Subject: Quadcopter for our docking stations

Hello,

We build weatherproof docking stations and sell them through dealers to police forces and site-security firms. We need a quadcopter that lives in the dock and flies out unattended. It has to find people by day or night, light them up and talk to them through a loudspeaker. We expect to sell 4,000 a year.

With the light and loudspeaker aboard it must hover for 32 minutes and weigh no more than 1.8 kg. The camera must see from the horizon to 80 degrees below it, and the lights must follow. A person 50 m away should get at least 10 lux.

The dock is fixed. Its bay is 750 mm wide, 680 mm long and 200 mm high above a flat pad. The aircraft may touch down 30 mm off centre in any direction and 5 degrees off heading, with its blades stopped anywhere. The dock then centres it and charges it without contacts. The sending coil is 50 by 20 mm, lies across the centreline and has its middle 48 mm ahead of the bay's middle. The receiving side must lie within 10 mm of the pad and may draw 200 W. We want the aircraft charged again within an hour.

It works outdoors from -20 to 45 °C and must meet IP54. It must sense obstacles all round, above and below, because nobody is watching it.

Our dealers do the repairs. The light and loudspeaker unit should come off by hand, as some customers will fly without it. A damaged blade should be a job of minutes. A broken arm with its motor should be replaceable at a dealer's bench without scrapping the body.

Please tell us which of these points you can meet on paper and which need testing.

Regards,
Product manager, docking stations

**Design reasoning**

**What the dock and the flight demand**

Hover thrust is 1.61 × 9.81 / 4 = 3.95 N a rotor. I size the structure for 10 N a rotor at full throttle and count a hard landing at 5 g. Touchdown error leaves 690 × 620 mm of the bay.

**1. Fixed arms and 279 mm rotors**

The bay takes the aircraft open, so folding arms would only put hinges and play in the load path. The arms are fixed and only the blades fold.

- The hubs stand 360 mm apart across and 291.4 mm lengthwise, which leaves 12 mm between front and rear discs.
- Turned by 5°, the length is 291.4 cos 5° + 360 sin 5° + 279 = 601 mm, within 620.
- A 300 mm propeller with the same gap needs 642 mm and fails.

The front rotors lean 6° aft and 5° inward, the rear ones 6° forward and 2° outward. With the chosen turning directions the lean adds to the yaw torque: about 60 N mm when each rotor changes by 1 N. The highest blade tip then stands at about 178 mm.

**2. Light and loudspeaker on the back**

The unit rises 67 mm above its deck. Under the belly, which is 12 mm off the pad, it would lift the blade tips to about 233 mm, and the bay has 200. On the back, the horn passes between the front rotors. Its mouth is 65 mm wide in a gap of 81, so the blades clear it by about 8 mm, and by an estimated 7 mm at full thrust. A mouth of 73 mm would be louder, but would leave only 4 and 3 mm. A strike could bring the aircraft down on someone, so the gap must still be proved in gusts at full thrust; an even narrower mouth, if needed, would cost more loudness.

Two collars locate the unit on the hull, two knurled M3 screws hold it, and a USB-C plug mates as it is set down.

**3. Motors and blades**

Each motor drives its propeller directly. Hover needs an estimated 0.079 N m at the front, against 0.09 lasting and 0.2 peak. At 1.7 kg it would be 0.083, so the windings' heat must be tested. At 520 rpm/V the peak takes 0.2 / 0.0184 = 11 A, within the controller's 15 A. Estimated thrust at 14.8 V is 7.7 N, about twice hover.

A blade of 5.6 g, centred 63 mm out, pulls 0.0056 × 0.063 × 785² = 217 N at 7,500 rpm. On a 4 mm sleeve in a 3.4 mm eye that is 16 MPa. The blades are PA6-GF30. The hub plate is aluminium, so that the pivot screws clamp metal on metal. A struck blade can swing back, and the hub's two screws release it.

**4. Arms carried by the frame, not by the shells**

Hung from the 1.3 mm shells, an arm would put over 1 N m into thin plastic. Instead a die-cast A380 frame sends a spar 35 mm into each arm. The arm's tongue is screwed down about 29 mm from the middle, and the arm bears on the spar at 69 mm. That bearing carries 10 × (180 - 29) / (69 - 29) = 38 N. As a beam the spar sees about 1,180 N mm × 4.2 / 147 mm⁴ = 34 MPa. Local stress may be twice that and needs a load test. The feet take 5 × 1.61 × 9.81 = 79 N in the hard landing; their strength has yet to be worked out.

The arms are hollow PA6-GF30 mouldings in two halves, so that wires can pass and the cores release. A dam and a weep hole keep water out of the hull.

**5. Energy and charging**

Four 28.8 Wh pouch cells give 115.2 Wh, with 2.5 mm left for swelling. At 210 W that lasts 0.55 h. The flight controller keeps a tenth, 11.5 Wh, for the landing, and turns home as soon as the rest only just covers the way back. That leaves 103.7 / 210 = 0.49 h, or 29.6 minutes, in the air. The pack slides in from behind and latches at both sides. The charging coil lies in the front foot, 1.3 mm above the pad. At 10 A the bulk of the charge takes 7.8 / 10 = 0.78 h.

**6. Aiming the camera and lights**

| Axis | Range | Needed | Available |
|---|---|---|---|
| Camera pan | ±27° | about 0.003 N m | 0.012 N m |
| Camera roll | ±45° | about 0.003 N m | 0.012 N m |
| Camera tilt | -135° to +45° | about 0.003 N m | 0.012 N m |
| Each lamp | -90° to +35° | 0.0024 N m | 0.05 N m |

The camera figures come from 6 × 10⁻⁵ kg m² reaching 100°/s in 0.05 s, plus an estimated 0.001 N m of imbalance. Direct drives suit such small loads and have no backlash. Rubber dampers carry the gimbal. A lamp weighs about 35 g, 7 mm off its axis, so a geared micro servo turns it.

Each lamp gives 1,800 lm into 13.5°. With half the light in the beam, two give 1,800 / (0.0436 × 50²) = 17 lux at 50 m.

**7. Boards, cooling and leads**

The speed controller lies on the frame, which spreads its heat. The core board hangs under the hull floor over a finned heat sink with a blower. Three 0.75 mm² phase wires and a lamp lead run through each arm. The gimbal's looms pass through its hollow motors. Obstacle cameras look forward, sideways, aft, up and down.

**Making 4,000 sets a year**

- Hull, payload cover and horn duct: moulded PC-ABS, drafted, with 1.3 mm walls. The flared skirt is separate so that the lower shell leaves its mould.
- Battery case and cap: moulded flame-retardant PC-ABS V0.
- Arms, blades, hubs, lamp cranks: moulded PA6-GF30.
- Frame, payload chassis, lamp housings, gimbal yoke and pan arm: die-cast A380, then drilled; seats that need accuracy are machined.
- Motor bases and bells: turned 6061-T6, with the seats cut in one chucking.
- Heat sinks: sawn 6063-T6 profile.
- Horn flare, lenses under the motors, lamp bezels and warning window: moulded PC.
- Bought: motor windings and magnets, bearings, gimbal motors, servos, cameras, cells, loudspeaker driver, radio, blower.

**Assembly**

1. Press the upper bearing into the motor base, then the shaft, then the lower bearing. Add the stator, and press on the bell with the shaft's end supported, so that no press bears on the balls.
2. Weld the arm halves, screw on the motors and fit the lenses.
3. Hang the gimbal in the lower shell.
4. Screw the speed controller and arms to the frame, solder the phase wires, and lower the frame in.
5. Fit nose and back. Turn the hull over for core board, heat sink, skirt and bottom cover.
6. Fit propellers, battery and payload.

**Check against the brief**

- Bay: met, 601 mm long and 663 mm wide at 5°, 178 mm high.
- Mass: 1.61 kg is the design figure. The pieces may add up to 1.7 kg; both are under 1.8. To be weighed.
- 32 minutes: missed, with 29.6 minutes once the landing reserve is kept. Flown until it is empty, the pack would just reach 32, with 112 of 115 Wh, but not with the lamps lit throughout or at 1.7 kg. Lighter parts have to save 112 + 11.5 - 115.2 = 8.3 Wh, or cells with more energy per gram have to add 112 / 0.9 - 115.2 = 9.2 Wh, since a tenth of that is kept too. Which of them can do so has to be worked out, and the hover time tested.
- View from the horizon to 80° down: met by camera and lamps. The lamps follow in tilt only; when the camera pans, the aircraft has to turn to keep the light on the person. Above level, the lamps' beams cross the front rotor discs and will flicker.
- 10 lux at 50 m: 17 estimated, to be tested. The lamps rely on rotor wash, and dim in still air and while the loudspeaker is at full power. Below 10 / 17 = 0.6 of full light they miss the 10 lux; how far they dim has yet to be settled.
- Talking to people: to be tested, against the noise of the rotors; the 65 mm mouth costs some loudness.
- Coil within 10 mm of the pad: met, 1.3 mm. Over the sending coil: met, 48.3 mm ahead of the middle against 48. Within 200 W: to be tested; the receiver gives 170 W, which leaves 30 W for losses. Recharge in an hour: 47 minutes plus the final taper, to be tested.
- IP54: to be tested. It rests on drains, grommets, lacquer and sealant.
- -20 to 45 °C: to be tested, above all the cells in the cold. They must not be charged below 0 °C, and the model has no heater: the pack needs one, unless your dock keeps the bay free of frost. Please tell us.
- Obstacle sensing all round: cameras fitted, coverage to be tested. Missed at night to the sides, aft and above, where no lamp shines, and ahead whenever the lamps are off or tilted down; ranging sensors must be added in all these directions, at a cost in mass and power. Their number, range and fields of view, and their places in the shells and on the core board, have to be worked out.
- Unit off by hand: met. Blade in minutes: two screws free it, but fresh thread lock has to set before flight. Screws with a dry locking patch would avoid the wait; they aren't in the model yet.
- Arm replacement: possible, but slow. The core board covers the hull screws, the frame has to be lifted out with all four arms, the phase wires and battery leads are soldered, and the seams need new sealant. That buys a clean hull and short power leads, but stays open until you say whether your dealers can work so; if not, the arms need plugs and a joint that opens from outside.
- 4,000 a year: the processes suit it.

The early return and the gap at the horn have yet to be proved in flight, and the night sensing and the 32 minutes are missed, and charging in frost is unsolved: all five hold up release. The model that follows has neither the ranging sensors nor the lighter parts or better cells.

design.py (build123d, millimetres) builds the pieces and their assembly, and ends with product, the parts list, where each made piece names the folder of its shop programs. Its other words: bodies: what moves as one, the first standing still; joins: how the copies of a body hold; joints: a tree, each at 0 in the pose drawn; stops: copies that meet at the end of a range; cables: drawn only; order: each copy with the way it comes from, and how far; show: about six seconds of the product at work; yearly: how many are made in a year; spec: the ratings, loads, sizes and flows of such a product; drives: what moves each axis; balances: it walks, flies, swims or balances; tolerances: datums, sizes and fits that matter, by piece. Part 1 of 4:

FILE: design.py
"""Dock quadcopter with a loudspeaker and searchlight payload. x points aft, the left side is -y, the feet stand on z = 0."""
from functools import cache
from math import copysign, cos, hypot, pi, radians, sin, tan

from build123d import *


WALL = 1.3  # shells
PILOT, CLEAR, WELL = 1.8, 2.4, 4.6  # holes for a 2.2 thread-forming screw: thread, shank, head
FINE_PILOT, FINE_CLEAR = 1.4, 1.9  # the same for a 1.7 screw; 1.9 also clears M1.6

# Rotors. Heights are along the shaft, from the top of the hub.
ROTOR_X, ROTOR_Y, ROTOR_Z = 145.7, 180, 152
LEAN = {"front": (6, 5), "rear": (-6, -2)}  # degrees aft and inward
HUB_ANGLE = {"front": -27.5, "rear": 35.5}  # on the left side
BLADE_LAG = 19
PIVOT_R, HUB_R, EYE_R, POST_X, SLEEVE_D = 8.6, 5.2, 4.9, 3.2, 4
PLATE_Z, SCREW_SEAT, EYE_TOP, EYE_BOTTOM = -2.3, -1.1, -2.9, -6.3
BELL_D, BELL_BORE, BELL_TOP, BELL_ROOF, BELL_BOTTOM = 30, 28.4, -8.5, -12.5, -23
BASE_D, BASE_TOP, BASE_BOTTOM, TUBE_D, TUBE_TOP, BASE_SCREW_R, BASE_VENT_R = 23, -24, -27, 10, -13.5, 9, 8.5
SHAFT_D, SHAFT_END, BEARING_D, BEARING_W, CLIP_D, CLIP_T = 3, -30, 7, 3, 2.3, 0.6  # 683 bearings, DIN 6799 clip
SHAFT_TOP, SHAFT_HOLE, SHIM_T, CABLE_HOLE = -6.5, 2.97, 1, 4.5
PHASE_D, PHASE_R, LEAD_TURN = 1.7, 1.1, 200  # 0.75 mm2 in FEP, and where the three lie in their grommet
STATOR_D, STACK_TOP, STACK_BOTTOM, SLOTS, POLES = 25, -15, -22, 12, 14
# Station, then y and z of the leading and of the trailing edge, thickness and camber. The pitch is 150
BLADE = [(1.5, 3.8, -4.9, -3.8, -4.9, 2.6, 0), (6, 3.9, -4.6, -4, -5, 2.8, 0), (11, 4.5, -3, -5, -5.7, 2.9, 0), (18, 5.6, -0.7, -9.2, -8.4, 2.8, 0.3),
         (25, 6.3, 0.9, -15, -11.4, 2.6, 0.9), (37, 7.2, 1.8, -16.3, -10.2, 2.3, 1.1), (48, 7.9, 2.1, -15.9, -8, 2.1, 1.1), (64, 8.2, 2.6, -14.2, -4.8, 1.9, 1),
         (80, 8.4, 3.5, -11.5, -1.9, 1.7, 0.9), (100, 8.6, 5.1, -7.6, 1.5, 1.5, 0.7), (114, 8, 6.3, -4.9, 3.8, 1.3, 0.5), (123, 6, 6.8, -3, 5.4, 1.2, 0.3),
         (128, 3.6, 6.8, -1.9, 6.1, 1.1, 0.1), (131, 1, 6.7, -1, 6.5, 1, 0)]

# Arms. A row: distance from the middle, x of the leading and trailing edge, their heights, thickness above and below the chord
ARM = {"front": [(59, -97.5, -58.5, 85.5, 76.5, 7, 7), (177, -161.5, -129, 128.5, 121, 6, 6)],
       "rear": [(56, 40, 80.5, 84, 73, 7.3, 7.6), (177, 129, 163, 129.4, 120.2, 6, 6.3)]}
STUB = {"front": [(25, -114, -22, 76, 76, 12.6, 17), (32, -111, -27, 76, 76, 11.8, 16), (38, -103, -37, 76, 74.5, 11, 13.5), (43, -96.5, -44, 79, 72.5, 9.8, 10.6),
                  (50, -95, -51.5, 82.3, 73.2, 8.1, 8.4)],
        "rear": [(23, 8, 68, 76, 76, 11, 18), (31, 12, 68.5, 76, 76, 10, 18), (38, 22.5, 72, 76, 72.5, 9.9, 15), (43, 28.5, 74.5, 79, 69.5, 9.3, 11.3),
                 (49, 33.6, 77, 81.4, 70.3, 8.1, 8.9)]}
FIN_OUT = 114.5
ARM_WALL, WIRE_WAY, ARM_PIN_D, ARM_PINS = 1.9, 7, 2, [(86, -8), (145, 7)]
WIRE_SIDE, WIRE_OFF = {"front": 1, "rear": -1}, 7.8  # the wires pass the spar on the side toward the speed controller
# Spars of the inner frame. A row: distance from the middle, half width of the flange, its underside and the top of the web from the arm's middle
SPAR = [(28, 6, -9, 3.5), (34.6, 6, -6.4, 3.5), (38, 5.7, -3.2, 3.5), (45, 5.3, -3.2, 3.5), (73, 3.8, -3.2, 2.4)]
FLANGE_TOP, WEB_HALF, WEB_DRAFT, SADDLE_OUT, DAM_OUT, WEEP = -1.3, 2.3, 8, 69, 76, (78.6, 11)
# A row: height over the chord, ends along it, half thickness
FINS = {"front": [[(2, -17, 16, 2.6), (6, -16.7, 13.5, 2.4), (10, -16, 8.5, 2.2), (14.5, -14.5, 2.5, 1.8), (17.5, -11.5, -2.5, 1.3), (18.5, -8.5, -5.5, 0.6)],
                  [(-2, -17, 13, 2.6), (-6, -16, 8.5, 2.4), (-11, -13.5, 1, 2), (-15.5, -11.3, -4.5, 1.4), (-16.5, -9.5, -7, 0.6)]],
        "rear": [[(1.5, -15, 17, 2.6), (7, -10.5, 16.9, 2.4), (13, -3.5, 16.8, 2.2), (19, 4.5, 16.6, 1.8), (23, 10, 16, 1.3), (24, 12.5, 14.8, 0.6)]]}
SPIGOT_OUT, SPIGOT_PLAY, SPIGOT_WALL = 38.5, 0.5, 1.1
STUB_SCREW, CRADLES = {"front": (-84, -52, 77.2), "rear": (66, -49, 70.1)}, {"front": (57.5, 42.5), "rear": (54.5, 42.5)}
TONGUE = {"front": [(-74.3, 45, 0), (-66.5, 29, 3), (-53, 20.5, 3), (-48.5, 27, 3), (-58.5, 34, 2), (-65.7, 45, 0)],
          "rear": [(49, 45, 0), (42, 35.5, 2), (36, 24, 3), (43, 18.5, 3), (51.5, 33, 2), (57.2, 45, 0)]}
TONGUE_SCREWS = {"front": [(-62, 31.5), (-54, 26)], "rear": [(46, 31.5), (41.5, 24.5)]}
TONGUE_Z, TONGUE_T = {"front": 76.4, "rear": 76}, 3
PAD_R, PAD_AFT, PAD_TOP, PAD_WAIST, PAD_BOTTOM = 19.3, 1.8, -22.3, -27, -34.5
PAD_POCKET_R, PAD_FLOOR, TIP_R = 16.3, -29, 16.2
TIP_SCREW_R, TIP_SCREW_Z, SCUPPER = 11.5, -32.5, (15.2, 17.4, -2.5, 2.5)

# Hull. A row: x, half width, then y and z of the shoulder, of the ridge and of the back
HULL = [(-138, 40, 37.8, 89.3, 25, 89.4, 18, 80.5), (-122, 40.3, 37.8, 89.8, 25, 90, 17, 86), (-97, 37.5, 33, 89.5, 25, 90, 16, 87.5),
        (-70, 37.5, 30.5, 88.5, 23, 90.3, 13, 90.3),
        (-45, 37.5, 29.5, 89.5, 21, 92.5, 10, 94), (-15, 37.5, 29, 90.5, 20, 94, 9, 96), (15, 37.5, 28.5, 89, 20, 93, 9, 95), (40, 37.5, 28, 86.5, 20, 90.5, 9, 92.5),
        (53, 37.5, 27.5, 85.7, 19, 89.2, 9, 91.2), (60, 36.4, 27.3, 85.2, 19, 88.5, 9, 90.2), (66, 33.3, 26.5, 84.4, 18, 87.5, 9, 89),
        (71, 29.8, 24.5, 83.3, 17, 86, 8, 87.3),
        (76, 24.5, 20, 81.5, 14, 83.5, 7, 84.3)]
NOSE_X, NOSE_SEAM, TAIL_X, HALF_W = -136.2, -122, 75, 37.5
SEAM_Z, CHIN_Z, FLOOR_Z, CHEEK_X, HULL_DRAFT = 76, 65, 29, -86, 0.8
BAY, BAY_TOP = [(-140, 41, 0), (-115, 38.2, 2), (-97, 35.4, 4), (-78, 35.4, 1), (-78, 30, 2), (-61, 22, 4)], 74  # the gimbal's room
VAULT, VAULT_TOP, SWAY = [(-114, 6, 4), (-106, 14, 4), (-90, 14, 2), (-83.3, 22.8, 2), (-75, 27.6, 2), (-62.5, 15, 3)], 76.3, 2.5  # over the pan arm's sweep
EYE, EYE_D, EYE_TURN = (-135.8, 31, 81.5), 12.8, 4
TOWER_X, TOWER_D, TOWER_TOP = 32, 36.4, 115
BEACON_X, BEACON_D, BEACON_Z = 61, 12, 87
SKY_EYE, DIMPLE = (-14, 25, 93.3), (-17, 13.7, 95)
LENS_D = 8  # the small obstacle cameras
COLUMNS, COLUMN_Y, NOSE_SCREW = (-24, 30), 32.6, (-119.4, 36.3)
BELLY_SCREWS = [(-62, 32.4), (46, 32.4)]
SEAM_LIP, LIP_T, LIP_H = (-19, 8), 0.6, 1.2  # a lap that sets the upper shell on the lower
FLOOR_SLOTS, CURB_H = [(-58.2, -47.8, -13.3, 13.3), (10.2, 17.8, -34.8, -31.2)], 1.5  # the plugs pass them; their curbs keep water out
HATCH, SPRUE_X = (5, 23, 57.5, 66), -40
DRAIN, STUB_DIMPLE, ARM_DIMPLE = (39, 39.6), (33, 44.9, 73.6), (46.6, -58.3, 78.7)
BAY_DOOR_X, BAY_DOOR_Z = 50, (30.25, 67.3)
# Skirt: height, half width at the front and amidships
SKIRT = [(18, 41.5, 43.4), (31, 41, 43.25), (33.5, 40.2, 42.4), (38, 38.7, 39), (39.5, 38.4, 38.4)]
SIDE_EYES, SIDE_EYE_Z = (-21, 36.5), 24.5
REAR_EYE, SKIRT_RIBS = (20, 23.5), (-42, 25)
BELLY_Z, BELLY_TOP = 12, SKIRT[0][0]
FEET = [(-94, 19, 0), (-81, 0, 4), (-36, 0, 3), (-27, BELLY_Z, 3), (29, BELLY_Z, 3), (42, 0, 2), (60, 0, 2), (67, 8, 3), (84, 11, 0)]
SKIRT_KEYS = [(-88, -82.4, 36, 37.6), (16, 17.6, 39, 45), (-36, -34.4, 39, 45), (72.5, 80, 9, 10.6)]  # ribs that set the skirt on the bottom cover
DOWN_EYES, RANGER, FOOT_DRAINS = [(8, 33), (8, -33)], (-10, 33), [(-70, 34), (56, 8.5)]
VENT_PITCH, INLETS, OUTLETS, INLET_X, OUTLET_X, AIR_WAY = 4.4, 9, 5, -32.6, 35.5, 11.6

# Inside the hull
FRAME_Z, FRAME_T, BEAMS, BEAM_TOP, RAIL_Y, RAIL_TOP = 67.5, 1.4, (-53.9, 41.5), 78, (27.6, 29.9), 75
FRAME = [(-47, 14, 3), (-56, 18, 2), (-57.5, 23.5, 1), (-69.5, 29.3, 2), (-74, 35.9, 1), (55, 35.9, 1), (52, 19, 3), (43.5, 12, 3)]  # it fits the shell's width
ESC, ESC_Z, ESC_T, ESC_SCREWS = (-45, 36, -27, 27), 70.4, 1.6, [(x, y) for x in (-41.5, 32.5) for y in (-15, 15)]
CORE, CORE_Z, CORE_T, CORE_SCREWS = (-31, 41, -34, 34), 22.5, 1.2, [(x, y) for x in (-15.4, 29.4) for y in (-20.5, 20.5)]
SINK, SINK_Z, SINK_T, SINK_FINS = (-29.4, 39.5, -27, 27), 19, 1.5, 8
WING_MODULE, WING_DEPTH = (-13, 27, 13.3, 28.3), 4.5  # the charging receiver and the radio, under the heat sink's wings
COIL, COIL_T, COMPASS_AT = (-57.3, -39.3, -27, 27), 6, (52, 0)
SOC_AT, SOC_SIDE, SOC_T = (2, 0), 15, 1.5
BLOWER_X, BLOWER_SIDE, BLOWER_Z, BLOWER_SCREW = -42, 25, 13, 10
ANTENNA_Z, ANTENNA_SCREW_R = 103, 14.6
IMU_AT, IMU_Z, IMU_SCREW_Y = (-12, 0), 88, 11
PACK_X, PACK_SEAM, PACK_HALF_W, PACK_Z, PACK_WALL, PACK_DRAFT, PACK_STEP = -45, 50.6, 28.5, (30.6, 67.1), 1, 0.55, 0.8
PACK_MID, PACK_RAILS = sum(PACK_Z) / 2, (-42, 46, 20)
CELL_X, CELL_HALF_W, CELL_T, CELL_TAB, BUTTON_D, BUTTON_Z = (-39.3, 73), 26.9, 8, 1.5, 9, 56  # 2.5 is left over the stack for the cells to swell
BOARD_CORNER, THIN_BOARD = 2, 1
LATCH_Z, LATCH_RIB_Y, LATCH_BITE, LATCH_ROOT = (37, 50), 34.2, 1, 71
SOCKET_X, SOCKET_Z, SOCKET_SCREW_Y, SOCKET_GAP, SOCKET_SEAL, BLADE_REACH = -50.5, PACK_MID - 6, 16, 1.1, 1.5, 5
LINK_ANTENNAS = [(-48, -35), (52, -20), (52, 20), (-48, 35)]

# Where cables run and end
LANE_X, LANE_Z, SOCKET_H, LOW_SOCKET_H = -57.3, 22.4, 2.9, 2.3
PHASE_PITCH, WIRE_Y, BATTERY_PAD, NAV_SOCKETS = 11.6, 24.7, (-41.4, 4), {"front": (-41.8, 22), "rear": (32.8, 22)}
FEED_PADS, THROTTLE_SOCKET = [(33, -7.4), (33, -2.2)], (32.4, 5.8)  # the feed's minus, then its plus
ARM_ENTRY, ARM_RUN = {"front": (-41, -31, 77.6), "rear": (33.5, -26.5, 78)}, {"front": (35, 92), "rear": (41, 92)}
CORE_SOCKETS = {"Battery data": (-27.6, -25.5, -90), "Power": (-26.2, -14.7, -90), "Gimbal camera": (-27.6, -1, -90), "Throttles": (-27.6, 11, -90),
                "Gimbal motors": (-27.6, 23, -90), "Inertial module": (-8, 30.6, 180), "RTK": (2.6, 30.6, 180), "Beacon": (10, 30.6, 180), "Ranger": (18, 30.6, 180),
                "Payload port": (-4, -30.6, 0), "Blower": (8, -30.6, 0), "Radio": (37.6, 13, 90), "Compass": (37.6, 0, 90), "Service port": (37.6, -12, 90)}  # x, y and turn
EYE_SOCKETS = {name: 7 + 11.2 * (k - 2.5) for k, name in enumerate(("front side", "forward", "upward", "downward", "rear", "rear side"))}  # x, under either edge
EYE_SOCKET_Y = 29
PAYLOAD_SOCKETS = {"Payload plug": (-82, -5.5), "Loudspeaker": (-82, 6.5), "Warning board": (-88.2, 0), "Servo": (-88.2, 7), "Lamp": (-88.2, 14.8)}
WARNING_SOCKET = -4.4

# Gimbal
PAN_X, TILT_X, TILT_Z = -100, -108.5, 40.5  # the tilt axis is set forward to the centre of mass of these cameras
CAMERA_FRONT, CAMERA_SEAM, CAMERA_BACK, CAMERA_HALF_W, CAMERA_Z = -126.5, -95, -89.5, 22.5, (20, 57.5)
CAMERA_LENSES, CAMERA_SLOT = [(13.5, 32.5, 12.5), (-7.5, 32.5, 16.5)], (-10.5, 9.5, 44.5, 53.5)
TEARDROP = [(13.2, 48.2, 0.6), (17.8, 49.3, 2), (17.4, 52.6, 2), (14.1, 52.9, 2)]  # a recess in each upper corner of the camera's face
CAMERA_DEPTHS, CAMERA_SCREWS = (16, 20, 22), [(-14, 52.2), (14, 52.2), (5, 24.4)]
CAMERA_RIBS = [(-14.5, -13.5, 18, 23.35), (-1.5, -0.5, 18, 23.35), (-8.5, -7.5, 54.15, 60), (6.5, 7.5, 54.15, 60), (19.65, 25, 28, 29), (19.65, 25, 34, 35)]
PIVOT_D, PIVOT_FLAT, IDLE_FLOAT, TRIM_WEIGHT = 9, 3.7, 0.2, (16, 5, 5)
TRIM_PLACES = [((-98.1, 2, 51), 90), ((-102, 13, 46.5), 0)]  # on the telephoto camera: they balance the head on its three axes
GIMBAL_MOTOR_D, GIMBAL_MOTOR_L, GIMBAL_SCREW_R, GIMBAL_BORE = 20, 7.5, 6.5, 4
YOKE_Y, YOKE_X, YOKE_T, YOKE_R = 29, -80, 2.5, 11
PAN_ARM_Z, DAMPERS, PLATE_T = 73.5, [(PAN_X + x, y) for x in (-13, 13) for y in (-26.5, 26.5)], 1.5

# Payload
DECK_Z, DECK_T, BASE_HALF_W, BASE_ROOF = 92, 1.5, 25, 115
FACE_AT, FACE_LEAN = (-123.7, 0, 104), 12
DISC_AT, DISC_SLOPE, DISC_DEPTH, THROAT_UP, THROAT_R = (-63.5, 0, 120.3), 49, 14, 5, 13.3
DISC_SCREWS = [(0, 21.2), (20.8, 4), (-20.8, 4)]
DRIVER_D, DRIVER_GAP, DRIVER_GASKET, THROAT_D, COLLAR_DEPTH = 36, 0.8, 1, 13, 2.2
CHEEK_FRONT, CHEEK_TOP = -118.5, 110
GRILLE, GRILLE_Z, GRILLE_FINS, GRILLE_BASE = (-99, -83, -16, 16), 112, 17, (-101.5, -79.5, -18.5, 18.5)
WINDOW, WINDOW_SCREW, WINDOW_DEPTH = (21.5, 8.5), (18, -4.3), 4.5
WARNING = (-20.6, 20.6, -7.2, 7)
THUMB_AT, PORT_X = (-88, 31), -82.5
REGISTER_D, REGISTER_DEPTH = 7, 1.4  # collars that set the payload on the hull's two bosses
PAYLOAD_FEET, MICROPHONE = [(-118, 22.5, 88.75), (-71, 12, 90.75)], (-110.5, -9.6)
LAMP_AXIS_X, LAMP_AXIS_Z, LAMP_Y, LAMP_RISE = -110.5, 103.5, 56.3, 6.2
LAMP_HALF_W, LAMP_FRONT, LAMP_BACK, LAMP_FIN_END, LAMP_FINS, LAMP_FLOOR = 12.6, -9, 8.5, 16.4, 7, 4.5  # x from the axis
LAMP_LENS_D, BEZEL_T, LAMP_SCREW, SIDE_PLATE_Y = 20.4, 2.5, 6, (41.5, 43.5)
ROOT_BLOCK = [(0.4, 5.5), (2.3, 5.4), (3, 4.6), (3.3, 2)]  # at the foot of a side arm: distance from the cheek, half its side
LED_STAR_D, LED_STAR_T, LAMP_HOLE = 19, 1.6, 3
JOURNAL_D, JOURNAL_Y, BUSH_D, BUSH_Y, SPLINE_D, LEAD_Y = 8, 15.8, 10, 22.3, 3.9, 19.7
SERVO_X, SERVO_Y, SERVO_T, SERVO_LUG, SERVO_SCREWS = (-4.8, 15.2), (0.4, 15.4), 7, 1.6, [(17.5, 5.6), (17.5, 12.6)]
AUDIO, AUDIO_Z, AUDIO_SCREWS = (-114, -78, -20, 20), 108, [(-83, 16), (-83, -16)]
AMPLIFIER_AT, AMPLIFIER = (-95.5, 0), (4.4, 9.7, 1.1)
# Horn. A row: x and z of the top and of the bottom, half width at the top and at the bottom, fullness
DUCT = [(-63.5, 144.5, -78.5, 120.5, 15.2, 15, 2.3), (-81, 153.2, -88.3, 123.7, 17.6, 17.2, 2.8), (-101, 157, -96.8, 125.7, 19.4, 19, 3.4)]
RING_L, RING_PROUD, FLARE_INSET = 2.4, 1.6, 0.7
FLARE = [(-122, 158.4, -111.5, 119, 25.5, 24.5, 4.1), (-141, 158.7, -121.5, 106, 30.2, 28.3, 5.2), (-157.5, 159, -129.6, 91.3, 33.4, 30.2, 6.6)]  # 8 clear of the front blades

X, Y, Z = Vector(1, 0, 0), Vector(0, 1, 0), Vector(0, 0, 1)
SIDES, ENDS = (-1, 1), ("front", "rear")
SIDE_VIEW = Plane.XZ  # x and z; its heights run toward -y
DISC = Plane(DISC_AT, x_dir=-Y, z_dir=(-sin(radians(DISC_SLOPE)), 0, cos(radians(DISC_SLOPE))))
FACE = Plane(FACE_AT, x_dir=-Y, z_dir=(-cos(radians(FACE_LEAN)), 0, sin(radians(FACE_LEAN))))


# ---------------------------------------------------------------- sketches and plain features
def outline(points, plane=Plane.XY, height=lambda u: 0):
    """A closed sketch through corners (u, v, blend); each corner is blended over that length."""
    at = [plane.from_local_coords((u, v, height(u))) for u, v, _ in points]
    corners = []
    for k, p in enumerate(at):
        back, on = at[k - 1] - p, at[(k + 1) % len(at)] - p
        corners.append([p + way.normalized() * min(points[k][2], 0.46 * way.length) for way in (back, on)])
    edges = []
    for k, (start, end) in enumerate(corners):
        if points[k][2]:
            edges.append(Edge.make_bezier(start, at[k], end))
        edges.append(Edge.make_line(end, corners[(k + 1) % len(at)][0]))
    return Wire(edges)


def inset(points, depth):
    """The same corners, moved inward by depth."""
    at = [Vector(u, v) for u, v, _ in points]
    turn = copysign(1, sum(a.cross(b).Z for a, b in zip(at, at[1:] + at[:1])))
    moved = []
    for k, p in enumerate(at):
        a, b = (p - at[k - 1]).normalized(), (at[(k + 1) % len(at)] - p).normalized()
        q = p + Z.cross(a + b) * (turn * depth / (1 + a.dot(b)))
        blend = points[k][2]
        moved.append((q.X, q.Y, blend and max(blend - turn * depth * a.cross(b).Z / (1 + a.dot(b)), 0.3)))
    return moved


def both(half):
    """Half a plan (x, y, blend) and its mirror image."""
    return [*half, *[(x, -y, blend) for x, y, blend in reversed(half)]]


def oblong(u0, u1, v0, v1, blend=0):
    return [(u0, v0, blend), (u1, v0, blend), (u1, v1, blend), (u0, v1, blend)]


def pair(x, y, *z):
    return [(x, side * y, *z) for side in SIDES]


def prism(points, start, end, draft=0, plane=Plane.XY):
    """The sketch extruded from one height to another; it narrows by the draft on its way."""
    first = outline(points, plane.offset(start))
    if not draft:
        return Solid.extrude(Face(first), plane.z_dir * (end - start))
    return Solid.make_loft([first, outline(inset(points, abs(end - start) * tan(radians(draft))), plane.offset(end))], ruled=True)


def block(x0, x1, y0, y1, z0, z1, plane=Plane.XY):
    return prism(oblong(x0, x1, y0, y1), z0, z1, plane=plane)


def rod(at, way, d, length, draft=0):
    """A round boss or hole from a point; it narrows by the draft on its way."""
    plane = Plane(at, z_dir=way)
    if draft:
        return Solid.make_cone(d / 2, d / 2 - length * tan(radians(draft)), length, plane)
    return Solid.make_cylinder(d / 2, length, plane)


def turned(points, plane=Plane.XY):
    """A profile (radius, height[, blend]) revolved about the plane's normal."""
    section = outline([(*p, 0)[:3] for p in points], Plane(plane.origin, x_dir=plane.x_dir, z_dir=-plane.y_dir))
    return Solid.revolve(Face(section), 360, Axis(plane.origin, plane.z_dir))


def ring(outside, inside, z0, z1, plane=Plane.XY):
    return turned([(inside / 2, z0), (outside / 2, z0), (outside / 2, z1), (inside / 2, z1)], plane)


def around(radius, count, first=0):
    return [(radius * cos(a), radius * sin(a)) for a in (radians(first + 360 * k / count) for k in range(count))]


def spaced(count, pitch, middle=0):
    return [middle + pitch * (k - (count - 1) / 2) for k in range(count)]


def oval(centre, along, up, down, fullness, taper=0, count=24, camber=Vector()):
    """A smooth section: half its length, its reach to either side and the rise of its middle line, as vectors. Fullness 2 is an ellipse."""
    points = []
    for k in range(count):
        c, s = (copysign(abs(f(2 * pi * (k + 0.5) / count - pi / 2)) ** (2 / fullness), f(2 * pi * (k + 0.5) / count - pi / 2)) for f in (cos, sin))
        points.append(centre + along * c + (up + down) * (0.5 * s * (1 + taper * c)) + (up - down) * (0.5 * s * s) + camber * (1 - c * c))
    return Wire([Edge.make_spline(points, periodic=True, parameters=list(range(count + 1)))])


def row_at(rows, x):
    """The row at x, on curves through the given rows that never overshoot them."""
    rates = [[(v - u) / (b[0] - a[0]) for u, v in zip(a, b)] for a, b in zip(rows, rows[1:])]
    slopes = [rates[0], *([2 * p * q / (p + q) if p * q > 0 else 0 for p, q in zip(a, b)] for a, b in zip(rates, rates[1:])), rates[-1]]
    k = min(sum((x - r[0]) * (rows[-1][0] - rows[0][0]) > 0 for r in rows[1:]), len(rows) - 2)
    h = rows[k + 1][0] - rows[k][0]
    t = (x - rows[k][0]) / h
    return [(1 + 2 * t) * (1 - t) ** 2 * a + t * (1 - t) ** 2 * h * p + t * t * (3 - 2 * t) * b + t * t * (t - 1) * h * q
            for a, b, p, q in zip(rows[k], rows[k + 1], slopes[k], slopes[k + 1])]


def steps(start, end, count):
    return [start + (end - start) * k / count for k in range(count + 1)]


def join(*features):
    add(list(features), clean=False)


def cut(*features):
    add(list(features), clean=False, mode=Mode.SUBTRACT)


def keep(feature):
    add(feature, clean=False, mode=Mode.INTERSECT)


def other_hand(shape):
    return shape.mirror(Plane.XZ)


def both_hands(*shapes):
    return [*shapes, *map(other_hand, shapes)]


def seat(at, up, across=None):
    """The place of a part that stands on a point."""
    return Location(Plane(at, x_dir=across, z_dir=up))


# ---------------------------------------------------------------- arms
def rotor_frame(end, side=-1):
    aft, inward = (tan(radians(a)) for a in LEAN[end])
    up = Vector(aft, -side * inward, 1).normalized()
    return Plane((ROTOR_X if end == "rear" else -ROTOR_X, side * ROTOR_Y, ROTOR_Z), x_dir=X - up * up.X, z_dir=up)


def wing_section(rows, out, wall=0):
    """The left arm's or stub's section at that distance from the middle, less a wall."""
    _, x0, x1, z0, z1, up, down = row_at(rows, out)
    a, b = row_at(rows, out - 0.5), row_at(rows, out + 0.5)
    fore, aft = (wall * hypot(1, b[k] - a[k]) for k in (1, 2))
    rise = (b[3] + b[4] - a[3] - a[4]) / 2
    chord = Vector(1, 0, (z1 - z0) / (x1 - x0))
    lead, trail = Vector(x0, -out, z0) + chord * fore, Vector(x1, -out, z1) - chord * aft
    above, below = (wall * hypot(1, rise + way * (b[k] - a[k]), chord.Z) for k, way in ((5, 1), (6, -1)))
    return oval((lead + trail) / 2, (trail - lead) / 2, Z * (up - above), Z * (down - below), 2.3)


def arm_tube(end, start, stop, wall=0):
    return Solid.make_loft([wing_section(ARM[end], out, wall) for out in (start, stop)], ruled=True)


def arm_line(end, out):
    """The middle of the left arm."""
    _, x0, x1, z0, z1, *_ = row_at(ARM[end], out)
    return Vector((x0 + x1) / 2, -out, (z0 + z1) / 2)


def arm_way(end):
    return (arm_line(end, 100) - arm_line(end, 0)).normalized()


def arm_fin(end, rows):
    _, x0, x1, z0, z1, *_ = row_at(ARM[end], FIN_OUT)
    chord, way, up = Vector(1, 0, (z1 - z0) / (x1 - x0)), arm_way(end), rotor_frame(end).z_dir
    across = (way - chord * way.X) / -way.Y
    heights = [rows[0][0] + (rows[-1][0] - rows[0][0]) * sin(a) for a in steps(0, 1.45, 8)[:-1]] + [rows[-1][0]]
    return Solid.make_loft([oval(arm_line(end, FIN_OUT) + up * h + chord * ((a + b) / 2), chord * ((b - a) / 2), across * t, across * t, 3, count=16)
                            for h, a, b, t in (row_at(rows, h) for h in heights)])


def tongue_plane(end):
    """The underside of the left arm's tongue, square to its motor."""
    frame, (x, out) = rotor_frame(end), TONGUE_SCREWS[end][0]
    return Plane((x, -out, TONGUE_Z[end]), x_dir=frame.x_dir, z_dir=frame.z_dir)


def on_tongue(end, x, out):
    plane = tongue_plane(end)
    return Vector(x, -out, 0) + Z * ((plane.origin - Vector(x, -out, 0)).dot(plane.z_dir) / plane.z_dir.Z)


def chord_plane(end):
    """The seam between the left arm and its cover."""
    _, x0, x1, z0, z1, *_ = ARM[end][0]
    chord = Vector(x1 - x0, 0, z1 - z0)
    return Plane(arm_line(end, 100), x_dir=chord, z_dir=arm_way(end).cross(chord))


def arm_bore(end, share=1):
    """The hollow of the left arm, or with a smaller share the surface inside its wall."""
    root, tip, spigot = ARM[end][0][0], ARM[end][1][0], WALL + SPIGOT_PLAY + share * SPIGOT_WALL
    return Solid.make_loft([wing_section(ARM[end], out, wall) for out, wall in ((SPIGOT_OUT - 3, spigot), (root + 3, spigot), (root + 8, share * ARM_WALL), (tip + 1, share * ARM_WALL))], ruled=True)


def pad_notch(end):
    """The wires' way from the bore into the room under the motor."""
    inboard = rotor_frame(end).to_local_coords(arm_line(end, 160))
    return prism(oblong(10, 26, -WIRE_WAY / 2, WIRE_WAY / 2), PAD_FLOOR, -50, -1, Plane((0, 0, 0), x_dir=(inboard.X, inboard.Y, 0), z_dir=Z))


def notch_angle(end):
    """Where that notch lies, seen from the middle of the pad."""
    inboard = rotor_frame(end).to_local_coords(arm_line(end, 160))
    return -(Vector(inboard.X, inboard.Y).normalized() * TIP_R - X * PAD_AFT).get_signed_angle(X, Z)


def pad_room(end):
    return rod((PAD_AFT, 0, PAD_TOP + 5), -Z, 2 * PAD_R + 0.4, 30, 0.55) - pad_notch(end)


def lead_hole(end):
    """In line with a hole in the motor's base."""
    return around(BASE_VENT_R, 4, 45)[ENDS.index(end)]


def tip_screws(end):
    return [(PAD_AFT + x, y) for x, y in around(TIP_SCREW_R, 2, notch_angle(end) + 90)]


def stub_screw_way(end):
    """The bosses of the two shells meet in this hole through the spigot."""
    return rod(rotor_frame(end).to_local_coords(Vector(STUB_SCREW[end])) - Z * 15, Z, 7.8, 30)


def arm_pins(end):
    return [rotor_frame(end).to_local_coords(arm_line(end, out) + chord_plane(end).x_dir * (along * WIRE_SIDE[end])) for out, along in ARM_PINS]


def in_arm(end, out, aft, up):
    """A point that far aft of the left arm's middle, measured square to the arm, and that high over its chord."""
    way, chord = arm_way(end), chord_plane(end).x_dir
    return arm_line(end, out) + chord * (aft * hypot(way.X, way.Y) / -way.Y / chord.X) + Z * up


def along_arm(end, sections):
    """A loft through corners (aft, up), which are given for the aft half at each distance from the middle."""
    return Solid.make_loft([Wire.make_polygon([in_arm(end, out, *corner) for corner in [*half, *[(-aft, up) for aft, up in reversed(half)]]])
                            for out, half in sections], ruled=True)


def spar(end, play=0):
    """An inverted T that reaches from the frame into the left arm; it tapers, so that it tightens only as the tongue comes home."""
    slope, web = tan(radians(WEB_DRAFT)), WEB_HALF + play
    return along_arm(end, [(out, [(half + play, under), (half + play - (FLANGE_TOP - under) * slope / 2, FLANGE_TOP + 4 * play), (web, FLANGE_TOP + 4 * play),
                                  (web - (top - FLANGE_TOP) * slope, top)]) for out, half, under, top in SPAR])


def under_spar(end, lift=0):
    """All that lies beneath that spar's flange."""
    return along_arm(end, [(out, [(half + 6, -30), (half + 2, under + lift)]) for out, half, under, _ in SPAR[1:]])


def cross_rib(end, out, half_width, half_thick, height, draft):
    """A rib across the left arm's hollow, which thickens from the chord toward the wall."""
    frame, chord = rotor_frame(end), chord_plane(end).x_dir
    plane = Plane(arm_line(end, out) - frame.z_dir * copysign(4, height), x_dir=chord - frame.z_dir * chord.dot(frame.z_dir), z_dir=frame.z_dir)
    return frame.to_local_coords(prism(oblong(-half_width, half_width, -half_thick, half_thick), 0, height, -draft, plane) & arm_bore(end, 0.5))


def scuppers(end):
    """They drain the motor's cup, down the outside of the tip cover."""
    return [prism(oblong(*SCUPPER, 0.6), BASE_BOTTOM + 1.5, PAD_BOTTOM - 2, -0.6, Plane((PAD_AFT, 0, 0), x_dir=(x, y, 0), z_dir=Z))
            for x, y in around(1, 4, notch_angle(end) + 45)]


def end_draft(end, out):
    """What lies inboard of a cut across the left arm, once that cut is drafted both ways from the chord."""
    _, x0, x1, z0, z1, *_ = row_at(ARM[end], out)
    chord, up = Vector(x1 - x0, 0, z1 - z0).normalized(), rotor_frame(end).z_dir
    plane = Plane(arm_line(end, out), x_dir=up - chord * up.dot(chord), z_dir=chord)
    return prism([(0, 0, 0), (15, 0.2, 0), (15, -9, 0), (-15, -9, 0), (-15, 0.2, 0)], -30, 30, plane=plane)


def tongue_outline(end):
    plane = tongue_plane(end)
    return [(*tuple(plane.to_local_coords(on_tongue(end, x, out)))[:2], blend) for x, out, blend in TONGUE[end]]


@cache
def arm_shell(end):
    """The left arm's tube with its spigot and fins, about its motor's shaft."""
    root, tip, own = ARM[end][0][0], ARM[end][1][0], rotor_frame(end).to_local_coords
    with BuildPart() as part:
        join(own(arm_tube(end, root + 0.05, tip) - end_draft(end, root + 0.1)))
        cut(rod((PAD_AFT, 0, 0), -Z, 2 * PAD_R - 2.8, 60, 0.6))
        join(*[own(arm_fin(end, rows)) for rows in FINS[end]])
        join(own(arm_tube(end, SPIGOT_OUT - 1, root + 2, WALL + SPIGOT_PLAY) - end_draft(end, SPIGOT_OUT)))
        cut(own(arm_bore(end)) - pad_room(end))
        cut(stub_screw_way(end))
    return part.part


def under_chord(end):
    return rotor_frame(end).to_local_coords(block(-150, 150, -150, 150, 0, -60, chord_plane(end))) - pad_room(end)


def pad_fairing(end):
    """Fills between the pad's waist and the edges of the tube, where these pass over and under it."""
    plane, own = chord_plane(end), rotor_frame(end).to_local_coords
    edges = [plane.to_local_coords(Vector(row[k], -row[0], row[k + 2]) + plane.x_dir * (0.9 - 0.6 * k)) for out, order in ((150, (1, 2)), (176, (2, 1)))
             for row in [row_at(ARM[end], out)] for k in order]
    chord = own(Face(outline([(p.X, p.Y, 0) for p in edges], plane)))
    rim = pad_room(end) - rod((PAD_AFT, 0, 0), -Z, 2 * PAD_R - 2.8, 60, 0.6)
    fills = [Solid.extrude(chord, Z * 15 * way) & block(-40, 40, -40, 40, PAD_WAIST, PAD_WAIST - 20 * way) for way in SIDES]
    return [piece for fill in fills if (piece := fill & rim)]


@cache
def arm(end):
    """The upper half of a left arm, with the motor's pad. Its tongue and a saddle straddle the spar's web."""
    own, shell = rotor_frame(end).to_local_coords, arm_shell(end)
    with BuildPart() as part:
        join(shell, *[rod(at - Z, Z, 4.2, 8, -1) & own(arm_bore(end, 0.5)) for at in arm_pins(end)], cross_rib(end, SADDLE_OUT, 5, 0.8, 14, 1))
        cut(under_chord(end), *[rod(at - Z * 2, Z, ARM_PIN_D + 0.2, 5, 1) for at in arm_pins(end)])
        lap = prism(inset(tongue_outline(end), 0.15), 1, 9, -1, tongue_plane(end)) & (arm_bore(end, 0.5) - end_draft(end, SPIGOT_OUT + 0.3))
        join(own(prism(tongue_outline(end), 0, TONGUE_T, 2, tongue_plane(end))), own(lap), *pad_fairing(end))
        cut(own(spar(end, 0.05)))
        join(turned([(0, PAD_TOP), (PAD_R - 0.1, PAD_TOP, 1.4), (PAD_R, PAD_WAIST), (PAD_R - 0.13, PAD_BOTTOM, 1.8), (0, PAD_BOTTOM)],
                    Plane((PAD_AFT, 0, 0), x_dir=-Y, z_dir=Z)))
        cut(rod((PAD_AFT / 2, 0, BASE_BOTTOM), Z, 2 * PAD_POCKET_R, 12, -1), rod((PAD_AFT, 0, PAD_FLOOR), -Z, 2 * TIP_R, 12, -1))
        cut(rod((0, 0, BASE_BOTTOM + 1), -Z, 8, 4), *[rod((x, y, BASE_BOTTOM + 1), -Z, 2.8, 4) for x, y in around(BASE_SCREW_R, 4)])
        cut(*[rod(own(on_tongue(end, *at)) - Z, Z, 2.8, TONGUE_T + 2) for at in TONGUE_SCREWS[end]])
        cut(pad_notch(end) & rod((PAD_AFT, 0, 0), -Z, 2 * PAD_R + 1, 50), rod((*lead_hole(end), BASE_BOTTOM + 1), -Z, CABLE_HOLE + 0.7, 4), *scuppers(end))
        join(*[rod((x, y, TIP_SCREW_Z), Z, 3.6, PAD_FLOOR - TIP_SCREW_Z + 0.5, -1) for x, y in tip_screws(end)])
        cut(*[rod((x, y, TIP_SCREW_Z), Z, FINE_PILOT, BASE_BOTTOM - TIP_SCREW_Z + 0.5) for x, y in tip_screws(end)])
    return part.part


@cache
def arm_cover(end):
    """The lower half of a left arm. The thrust presses its pad against the spar's tip."""
    own, shell = rotor_frame(end).to_local_coords, arm_shell(end)
    with BuildPart() as part:
        join(shell, cross_rib(end, DAM_OUT, 25, 0.55, -16, 0.6))
        keep(under_chord(end))
        join(cross_rib(end, SADDLE_OUT, 6, 0.2, -12, 8) & own(under_spar(end)))
        cut(rod(own(arm_line(end, WEEP[0]) + chord_plane(end).x_dir * WEEP[1]), -Z, 1.6, 9))
        if end == "rear":
            cut(rod(own(Vector(ARM_DIMPLE)), -Z, 2, 4, -3))
        join(*[rod(at + Z * 2.4, -Z, ARM_PIN_D - 0.15, 10, -1) & own(arm_bore(end, 0.5)) for at in arm_pins(end)])
    return part.part


def make_front_left_arm():
    return arm("front")


def make_rear_left_arm():
    return arm("rear")


def make_front_right_arm():
    return mirror(arm("front"), Plane.XZ)


def make_rear_right_arm():
    return mirror(arm("rear"), Plane.XZ)


def make_front_left_arm_cover():
    return arm_cover("front")


def make_rear_left_arm_cover():
    return arm_cover("rear")


def make_front_right_arm_cover():
    return mirror(arm_cover("front"), Plane.XZ)


def make_rear_right_arm_cover():
    return mirror(arm_cover("rear"), Plane.XZ)


def tip_notch():
    return prism(oblong(10, 20, -4, 4), PAD_BOTTOM + 1.4, PAD_FLOOR + 1, -2)


def tip_wells():
    return [rod((x, y, TIP_SCREW_Z - 1), -Z, 3.6, 2, -1) for x, y in pair(0, TIP_SCREW_R)]


def make_tip_cover():
    """The lens under a motor."""
    with BuildPart() as part:
        join(turned([(0, PAD_BOTTOM - 0.4), (TIP_R - 0.25, PAD_BOTTOM - 0.4, 1), (TIP_R - 0.12, PAD_FLOOR), (TIP_R - 1.3, PAD_FLOOR),
                     (TIP_R - 1.45, PAD_BOTTOM + 0.8, 0.5), (0, PAD_BOTTOM + 0.8)]))
        join(*[rod((x, y, TIP_SCREW_Z), -Z, 5.6, 1.5, -1) for x, y in pair(0, TIP_SCREW_R)])
        cut(tip_notch(), *tip_wells(), *[rod((x, y, TIP_SCREW_Z), -Z, FINE_CLEAR, 2) for x, y in pair(0, TIP_SCREW_R)])
    return part.part


# ---------------------------------------------------------------- hull
def hull_corners(x, bottom=CHIN_Z):
    _, w, ys, zs, yr, zr, yb, zb = row_at(HULL, x)
    half = [(w - 0.2, bottom, 2.5), (w, SEAM_Z + 2.2, 1.6), (ys, zs, 3.5), (yr, zr, 4), (yb, zb, 6)]
    return [*half, *[(-y, z, blend) for y, z, blend in reversed(half)]]


def hull_section(x, wall=0):
    narrowing = row_at(HULL, x + 0.5)[1] - row_at(HULL, x - 0.5)[1]
    return outline(inset(hull_corners(x), wall * hypot(1, narrowing)), Plane.YZ.offset(x))


@cache
def hull_back(wall=0):
    """The fuselage above the seam, or the room in it."""
    stations = [*steps(NOSE_SEAM - 2, 38, 14), 48, 56, 62, 67, 71.5, 76]
    back = Solid.make_loft([hull_section(x, wall) for x in stations])
    tail = TAIL_X - wall * 1.05
    return back & prism([(NOSE_SEAM - 5 * wall, 60, 0), (tail + 4, 60, 0), (tail - 6, 100, 0), (NOSE_SEAM - 5 * wall, 100, 0)], -50, 50, plane=SIDE_VIEW)


def tower(wall=0):
    r = TOWER_D / 2
    profile = [(-9, 84, 0), (r + 8, 84, 0), (r + 8, 87.5, 0), (r + 2.6, 94, 4), (r, TOWER_TOP, 1.4), (-9, TOWER_TOP, 0)]
    return turned([(max(u, 0), v, blend) for u, v, blend in inset(profile, wall)], Plane((TOWER_X, 0, 0)))


def stub_rows(end):
    return [*STUB[end], ARM[end][0]]


@cache
def stubs(wall=0):
    """The four roots that flare out of the hull and clasp the arms."""
    lofts = [Solid.make_loft([wing_section(stub_rows(end), out, wall) for out in steps(STUB[end][0][0] - wall, ARM[end][0][0] + wall / 2, 9)]) for end in ENDS]
    return both_hands(*lofts)


def cradle(end, out, way):
    """A rib in the upper (1) or lower (-1) half of the left stub, on which the arm's spigot bears."""
    x, y, z = arm_line(end, out)
    rib = prism(oblong(x - 10, x + 10, y - 0.5, y + 0.5), z, z + way * 16, -0.5) & stubs(WALL / 2)[ENDS.index(end)]
    return rib - arm_tube(end, out - 3, out + 3, WALL + SPIGOT_PLAY - 0.02)


def stub_boss(end, way, d):
    return rod(STUB_SCREW[end], Z * way, d, 14, -0.55) & stubs(WALL / 2)[ENDS.index(end)]


def stub_screws():
    return [Vector(x, -side * y, z) for x, y, z in STUB_SCREW.values() for side in SIDES]


def below_seam(lift=0):
    """All that lies under the seam between the shells, which follows the chords of the stubs."""
    def section(y):
        edge = []
        for end in ENDS:
            _, x0, x1, z0, z1, *_ = row_at(stub_rows(end), min(abs(y), ARM[end][0][0] + 3))
            edge += [(x0 - 10, SEAM_Z), (x0 - 1, z0), (x1 + 1, z1), (x1 + 10, SEAM_Z)]
        return outline([*[(x, z + lift, 0) for x, z in [(-220, SEAM_Z), *edge, (220, SEAM_Z)]], (220, -40, 0), (-220, -40, 0)], SIDE_VIEW.offset(-y))
    outs = [31, 38, 43, 50, 62, 140]
    return Solid.make_loft([section(y) for y in [*[-y for y in reversed(outs)], *outs]], ruled=True)


def hull_plan(front=NOSE_SEAM):
    return both([(front, HULL[1][1], 0), (HULL[2][0], HALF_W, 8), (60, HALF_W, 7), (TAIL_X, 27, 5)])


def hull_side(z):
    return HALF_W - (SEAM_Z - z) * tan(radians(HULL_DRAFT))


def tub(wall=0, front=NOSE_SEAM):
    """The fuselage under the seam, or the room in it."""
    rise = 1 + abs(wall)
    plan = inset(hull_plan(front - 3 * max(wall, 0)), wall - rise * tan(radians(HULL_DRAFT)))
    return prism([(max(x, front - 2 * max(wall, 0)), y, blend) for x, y, blend in plan], SEAM_Z + rise, FLOOR_Z + wall, HULL_DRAFT)


def gimbal_bay(grow=0):
    return prism(inset(both(BAY), -grow), BAY_TOP + grow, 10, -0.6)


def vault(grow=0):
    return prism(inset(both(VAULT), -grow), VAULT_TOP + grow, BAY_TOP + grow / 2 - 0.1, -1)


def seam_lips(play=0):
    inner = HALF_W - WALL
    return both_hands(prism(inset(oblong(*SEAM_LIP, inner - 6 * play, inner + LIP_T), -play), SEAM_Z - 0.1, SEAM_Z + LIP_H + play, 1.5))


def cheek_cut():
    return prism([(-140, CHIN_Z, 0), (CHEEK_X - 2, CHIN_Z, 6), (CHEEK_X + 0.5, 20, 0), (-140, 20, 0)], -HALF_W - 4, HALF_W + 4, plane=SIDE_VIEW)


def hull_screws():
    return [at for x in COLUMNS for at in pair(x, COLUMN_Y)]


def antenna_screws():
    return [(TOWER_X + x, y) for x, y in around(ANTENNA_SCREW_R, 3)]


def upper_shell_holes():
    """What the cavity's steel forms in the back: lens seats, dimples, the payload's port and its two inserts."""
    holes = [rod((BEACON_X, 0, BEACON_Z - 1), Z, BEACON_D, 8, -2), rod((BEACON_X, 0, BEACON_Z), -Z, BEACON_D - 4, 6)]
    holes += [rod((x, y, z - 5), Z, 4.5, 8, -1) for x, y, z in pair(*SKY_EYE)]
    holes += [rod((x, y, z - 1.2), Z, 4, 4, -3) for x, y, z in pair(*DIMPLE)]
    holes += [rod((x, y, DECK_Z + 0.5), -Z, 4.04, 6.5, 0.55) for x, y in pair(*THUMB_AT)]
    return [*holes, prism(oblong(PORT_X - 6, PORT_X + 6, -3, 3, 2.5), 85, 93, -1)]

@cache
def make_upper_shell():
    with BuildPart() as part:
        join(hull_back(), tower(), *stubs())
        join(*[turned([(0, -7), (4.6, -7), (4.3, -2), (3.6, 0, 0.8), (0, 0)], Plane(at)) for at in pair(*SKY_EYE)])
        cut(hull_back(WALL), tower(WALL), *stubs(WALL))
        cut(below_seam())
        cut(*seam_lips(0.06))
        skin = hull_back(WALL / 2)
        posts = [prism(oblong(x - 2.3, x + 2.3, -35.8, -COLUMN_Y + 2.3, 1.8), FRAME_Z + FRAME_T, 95, -0.6) for x in COLUMNS]
        posts += [rod((NOSE_SCREW[0], -NOSE_SCREW[1], BAY_TOP + WALL), Z, 4.4, 20, -0.6), rod((IMU_AT[0], -IMU_SCREW_Y, IMU_Z), Z, 3.6, 10, -1)]
        posts += [rod((DIMPLE[0], -DIMPLE[1], DIMPLE[2] - 2.3), Z, 6.4, 4, -3)]
        join(*both_hands(*[post & skin for post in posts], posts[1] & stubs(WALL / 2)[1]))
        join(rod((BEACON_X, 0, BEACON_Z - 2.2), Z, BEACON_D + 2.2, 8, -2) & skin, prism(oblong(PORT_X - 7.3, PORT_X + 7.3, -4.3, 4.3, 3.4), 86, 93, -1) & skin)
        join(*[turned([(0, -7.2), (3.2, -7.2), (3.6, -3), (3.4, 0), (0, 0)], Plane((x, y, DECK_Z))) for x, y in pair(*THUMB_AT)])
        join(*[rod((x, y, ANTENNA_Z), Z, 3.6, TOWER_TOP - ANTENNA_Z - WALL / 2, -0.6) for x, y in antenna_screws()])
        join(*both_hands(*[stub_boss(end, 1, 4.4) for end in ENDS], *[cradle(end, CRADLES[end][0], 1) for end in ENDS]))
        cut(*upper_shell_holes(), *[rod(at, Z, PILOT, 8.8, 0.55) for at in stub_screws()])
        cut(*[rod((x, y, FRAME_Z + FRAME_T), Z, PILOT, 8.5, 0.55) for x, y in hull_screws()],
            *[rod((x, y, BAY_TOP + WALL), Z, PILOT, 8.5, 0.55) for x, y in pair(*NOSE_SCREW)])
        cut(*[rod((x, y, ANTENNA_Z), Z, FINE_PILOT, 7, 0.55) for x, y in antenna_screws()],
            *[rod((x, y, IMU_Z), Z, FINE_PILOT, 5.5, 0.55) for x, y in pair(IMU_AT[0], IMU_SCREW_Y)])
    return part.part


def battery_door():
    return prism(oblong(-HALF_W - 0.1, HALF_W + 0.1, *BAY_DOOR_Z), BAY_DOOR_X, 100, -0.6, Plane.YZ)


def hatch_opening():
    return prism(oblong(*HATCH, 1.5), HALF_W - 3, 90, -1, SIDE_VIEW)


def screw_wells():
    return [rod((x, y, FRAME_Z - 2), -Z, WELL, 45, -0.5) for x, y in hull_screws()] + [rod(at - Z * 1.5, -Z, WELL, 9, -0.55) for at in stub_screws()]


def stub_dimples():
    return [rod(at, -Z, 2.6, 6, -2) for at in pair(*STUB_DIMPLE)]


def pack_guides():
    """The left rail under the battery, and a rib on each column beside it."""
    (x0, x1, y), floor = PACK_RAILS, FLOOR_Z + WALL / 2
    return [prism(oblong(x0, x1, -y - 0.5, -y + 0.5), PACK_Z[0], floor, -3),
            *[prism(oblong(x - 0.6, x + 0.6, 3 - COLUMN_Y, -PACK_HALF_W - 0.25), FLOOR_Z + 12, floor, -0.55) for x in COLUMNS]]


@cache
def make_lower_shell():
    with BuildPart() as room:
        join(tub(WALL), *stubs(WALL))
        cut(gimbal_bay(WALL))
    with BuildPart() as part:
        join(tub(), *stubs())
        cut(gimbal_bay(), cheek_cut())
        cut(room.part)
        keep(below_seam())
        join(vault(WALL), *seam_lips())
        cut(vault())
        floor, skin = FLOOR_Z + WALL / 2, tub(WALL / 2)
        columns = [prism(oblong(x - 3.4, x + 3.4, -41, -COLUMN_Y + 3.3, 2.6), FRAME_Z, floor - 0.2, -0.5) & skin for x in COLUMNS]
        catch = prism(oblong(BAY_DOOR_X - 1.4, BAY_DOOR_X + 1, -41, -LATCH_RIB_Y), LATCH_Z[1] + 2, floor - 0.2, -0.5) & skin
        join(*both_hands(*columns, catch, *pack_guides()))
        join(*both_hands(*[stub_boss(end, -1, WELL + 2.2) for end in ENDS], *[cradle(end, out, -1) for end in ENDS for out in CRADLES[end]]))
        join(*[rod((x, y, FLOOR_Z + 7), -Z, 4.4, 7 - WALL / 2, -1) for at in BELLY_SCREWS for x, y in pair(*at)])
        join(*[rod((x, y, SOCKET_Z), -Z, 4.4, SOCKET_Z - floor, -1) for x, y in pair(SOCKET_X, SOCKET_SCREW_Y)])
        join(*[rod((x, y, CORE_Z + CORE_T), Z, 4.4, floor - CORE_Z - CORE_T, -1) for x, y in CORE_SCREWS])
        join(rod((SPRUE_X, 0, CORE_Z + CORE_T), Z, 3.2, floor - CORE_Z - CORE_T, -1.5))  # the stub of the sprue
        join(*[prism(inset(oblong(*slot, 1), -1.3), FLOOR_Z + WALL + CURB_H, floor, -2) & skin for slot in FLOOR_SLOTS])
        cut(battery_door(), hatch_opening(), *screw_wells(), *stub_dimples())
        cut(*[rod((x, y, FRAME_Z - 3), Z, CLEAR, 4) for x, y in hull_screws()], *[rod((x, y, BAY_TOP - 1), Z, CLEAR, 3) for x, y in pair(*NOSE_SCREW)],
            *[rod(at, -Z, CLEAR, 2) for at in stub_screws()], *[rod((x, y, BAY_TOP + WALL), Z, 4.6, 2, -1) for x, y in pair(*NOSE_SCREW)])
        cut(*[rod((x, y, FLOOR_Z - 1), Z, PILOT, 9) for at in BELLY_SCREWS for x, y in pair(*at)],
            *[rod((x, y, SOCKET_Z), -Z, PILOT, 7.5) for x, y in pair(SOCKET_X, SOCKET_SCREW_Y)])
        cut(rod((PAN_X, 0, VAULT_TOP - 1), Z, GIMBAL_MOTOR_D + 2 * SWAY, 3), *[rod((x, y, BAY_TOP - 1), Z, 3, 3) for x, y in DAMPERS])
        cut(*[rod((x, y, 60), Z, 2.4, 14) for x, y in pair(*DRAIN)], *[prism(oblong(*slot, 1), FLOOR_Z - 0.1, FLOOR_Z + 4, -1) for slot in FLOOR_SLOTS])
        cut(*[rod((x, y, CORE_Z + CORE_T), Z, PILOT, 5.6, 0.55) for x, y in CORE_SCREWS])
    return part.part


def eye_frame(side):
    return Plane((EYE[0], side * EYE[1], EYE[2]), x_dir=Z, z_dir=(-cos(radians(EYE_TURN)), side * sin(radians(EYE_TURN)), 0))


def nose_body(wall=0):
    """Flat between the eyes, swept back under them, with a rounded rim."""
    sweep = tan(radians(EYE_TURN))
    corner = EYE[1] - (EYE[0] - NOSE_X) / sweep

    def section(x, shrink, swept, like):
        corners = inset([(corner, CHIN_Z + shrink / 3, 2), *hull_corners(like, CHIN_Z + shrink / 3), (-corner, CHIN_Z + shrink / 3, 2)], shrink + wall)
        return outline(corners, Plane.YZ.offset(x), lambda y: swept * sweep * max(abs(y) - corner, 0))
    front = NOSE_X + wall
    sections = [section(NOSE_SEAM + wall, 0, 0, NOSE_SEAM), section(front + 2.2 - wall / 2, 0.2, 1, NOSE_X), section(front + 0.9 - wall / 4, 0.8 - wall / 4, 1, NOSE_X),
                section(front + 0.25, 1.7 - wall * 0.6, 1, NOSE_X), section(front - 1, 2.6 - wall * 0.6, 0, NOSE_X)]
    plan = both([(NOSE_X, corner, 2), (NOSE_X + (45 - corner) * sweep, 45, 0), (-100, 45, 0)])
    return Solid.make_loft(sections, ruled=True) & prism(inset(plan, wall), 50, 100)


def eye_holes():
    return [rod(eye_frame(side).origin - eye_frame(side).z_dir * 1.6, eye_frame(side).z_dir, EYE_D - 3, 4) for side in SIDES]


def chin_notch():
    return prism(oblong(-130.5, -110, -27, 27, 3), CHIN_Z - 2, CHIN_Z + 3)


def make_nose(drilled=True):
    x, y = NOSE_SCREW
    with BuildPart() as part:
        join(nose_body())
        cut(nose_body(WALL), chin_notch())
        lugs = both_hands(prism(oblong(y - 5.5, y + 4.6, BAY_TOP - 1.7, BAY_TOP + 0.1), NOSE_X, x + 3.5, 0.5, Plane.YZ))
        room = (nose_body(WALL / 2) & block(NOSE_X, NOSE_SEAM, -50, 50, 68, 76)) + prism(both([(NOSE_SEAM - 1, y + 2.5, 0), (x + 5, y + 1.6, 0)]), 68, 76)
        join(*[lug & room for lug in lugs])
        roof = prism(oblong(-45, 45, BAY_TOP - 0.4, BAY_TOP + 0.9), NOSE_X, NOSE_SEAM, 0.5, Plane.YZ)  # carries on the roof of the gimbal's bay
        join(roof & nose_body(WALL / 2))
        cut(*eye_holes())
        if drilled:
            cut(*[rod((x, y, BAY_TOP - 3), Z, CLEAR, 4) for x, y in pair(*NOSE_SCREW)])
    return part.part


def skirt_plan(front, amid, wall=0):
    flare = amid - HALF_W
    half = [(BAY[-1][0], BAY[-1][1], 4), (CHEEK_X - 0.8, 33, 1.2), (CHEEK_X - 0.8, front, 3), (-45, amid, 12), (60 + flare * 0.2, amid, 7),
            (TAIL_X + 0.4 + flare * 0.25, 27 + flare, 5)]
    return inset(both(half), wall)


def skirt_draft(z):
    return (z - BELLY_TOP) * tan(radians(HULL_DRAFT))


def skirt_body(wall=0):
    rows = [(z - wall * drop, *widths) for (z, *widths), drop in zip(SKIRT, (1, 0.2, 0.35, 0.3, -0.5))]
    return Solid.make_loft([outline(skirt_plan(front, amid, wall * thick + skirt_draft(z)), Plane.XY.offset(z))
                            for (z, front, amid), thick in zip(rows, (1, 1, 1.1, 1.1, 1))], ruled=True)


def skirt_eyes():
    """Where the side and rear cameras look out."""
    plan = skirt_plan(*row_at(SKIRT[:2], SIDE_EYE_Z)[1:], skirt_draft(SIDE_EYE_Z))
    half_w, tail = plan[4][1], plan[5][0]
    return [Plane((x, side * half_w, SIDE_EYE_Z), x_dir=X, z_dir=Y * side) for side in SIDES
            for x in SIDE_EYES] + [Plane(at, x_dir=Y, z_dir=X) for at in pair(tail, *REAR_EYE)]


def skirt_holes():
    return [rod(eye.origin - eye.z_dir * 2.5, eye.z_dir, LENS_D, 40) for eye in skirt_eyes()]


def skirt_seats():
    """Where the lower shell and the battery lie in the skirt."""
    door = [(BAY_DOOR_X, BAY_DOOR_Z[0], 0), (90, BAY_DOOR_Z[0], 0), (90, 45, 0), (BAY_DOOR_X - 0.2, 45, 0)]
    return prism(inset(hull_plan(), 0.5), FLOOR_Z, 45, -HULL_DRAFT), prism(door, -50, 50, plane=SIDE_VIEW)


def make_skirt():
    """The flared foot of the hull, a moulding of its own so that the lower shell can leave its mould."""
    with BuildPart() as part:
        join(skirt_body())
        cut(skirt_body(WALL))
        join(*[rib & skirt_body(WALL / 2) for x in SKIRT_RIBS for rib in both_hands(prism(oblong(x - 0.6, x + 0.6, 35, 46), FLOOR_Z - 6, 40, -0.6))])
        shelf = [(BAY_DOOR_X - WALL - 0.1, 45, 0), (BAY_DOOR_X - WALL + 0.2, FLOOR_Z - 1.2, 0), (90, FLOOR_Z - 1.2, 0), (90, 45, 0)]
        join((prism(shelf, -50, 50, plane=SIDE_VIEW) & skirt_body(WALL / 2)) - prism(inset(hull_plan(), 1.8), 20, 50))
        cut(*skirt_seats(), *skirt_holes())
    return part.part


def belly(wall=0):
    """The bottom cover's body: a drafted pan, arched between its feet."""
    pan = prism(skirt_plan(*SKIRT[0][1:], wall - wall * tan(radians(7))), BELLY_TOP + wall, -1, 7)
    return pan & prism(inset([*FEET, (84, 30, 0), (-96, 30, 0)], wall), -50, 50, plane=SIDE_VIEW)


def belly_wells():
    return [rod((x, y, FLOOR_Z - 1.6), -Z, WELL, 30, -0.5) for at in BELLY_SCREWS for x, y in pair(*at)]


def belly_vents():
    return [prism(oblong(x - 2.6, x + 2.6, y - 1.1, y + 1.1, 0.9), BELLY_Z, 0, -1.5) for x, count in ((INLET_X, INLETS), (OUTLET_X, OUTLETS))
            for y in spaced(count, VENT_PITCH)]


def air_walls():
    """With the heat sink as their lid they lead the blower's air through the fins and out."""
    x0, x1 = SINK[:2]
    sides = both_hands(prism(oblong(x0 + 0.3, x1 + 0.5, AIR_WAY, AIR_WAY + WALL, 0.5), SINK_Z - 0.1, 0, -0.55))
    return [*sides, prism(oblong(x1 + 0.15, x1 + 1.35, -AIR_WAY - 1.5, AIR_WAY + 1.5), SINK_Z + 0.5, 0, -0.55),
            prism(oblong(x0 + 0.1, x0 + 1.2, -AIR_WAY - 0.4, AIR_WAY + 0.4), BLOWER_Z + 0.6, 0, -0.55)]


def inlet_slope():
    """The inside of the front foot's rear face, from its lower end."""
    (x0, z0, _), (x1, z1, _) = FEET[2:4]
    return Plane((x0, 0, z0), x_dir=(x1 - x0, 0, z1 - z0), z_dir=(z0 - z1, 0, x1 - x0)).offset(WALL)


def blower_screws():
    return [(BLOWER_X - BLOWER_SCREW, way * BLOWER_SCREW) for way in SIDES]
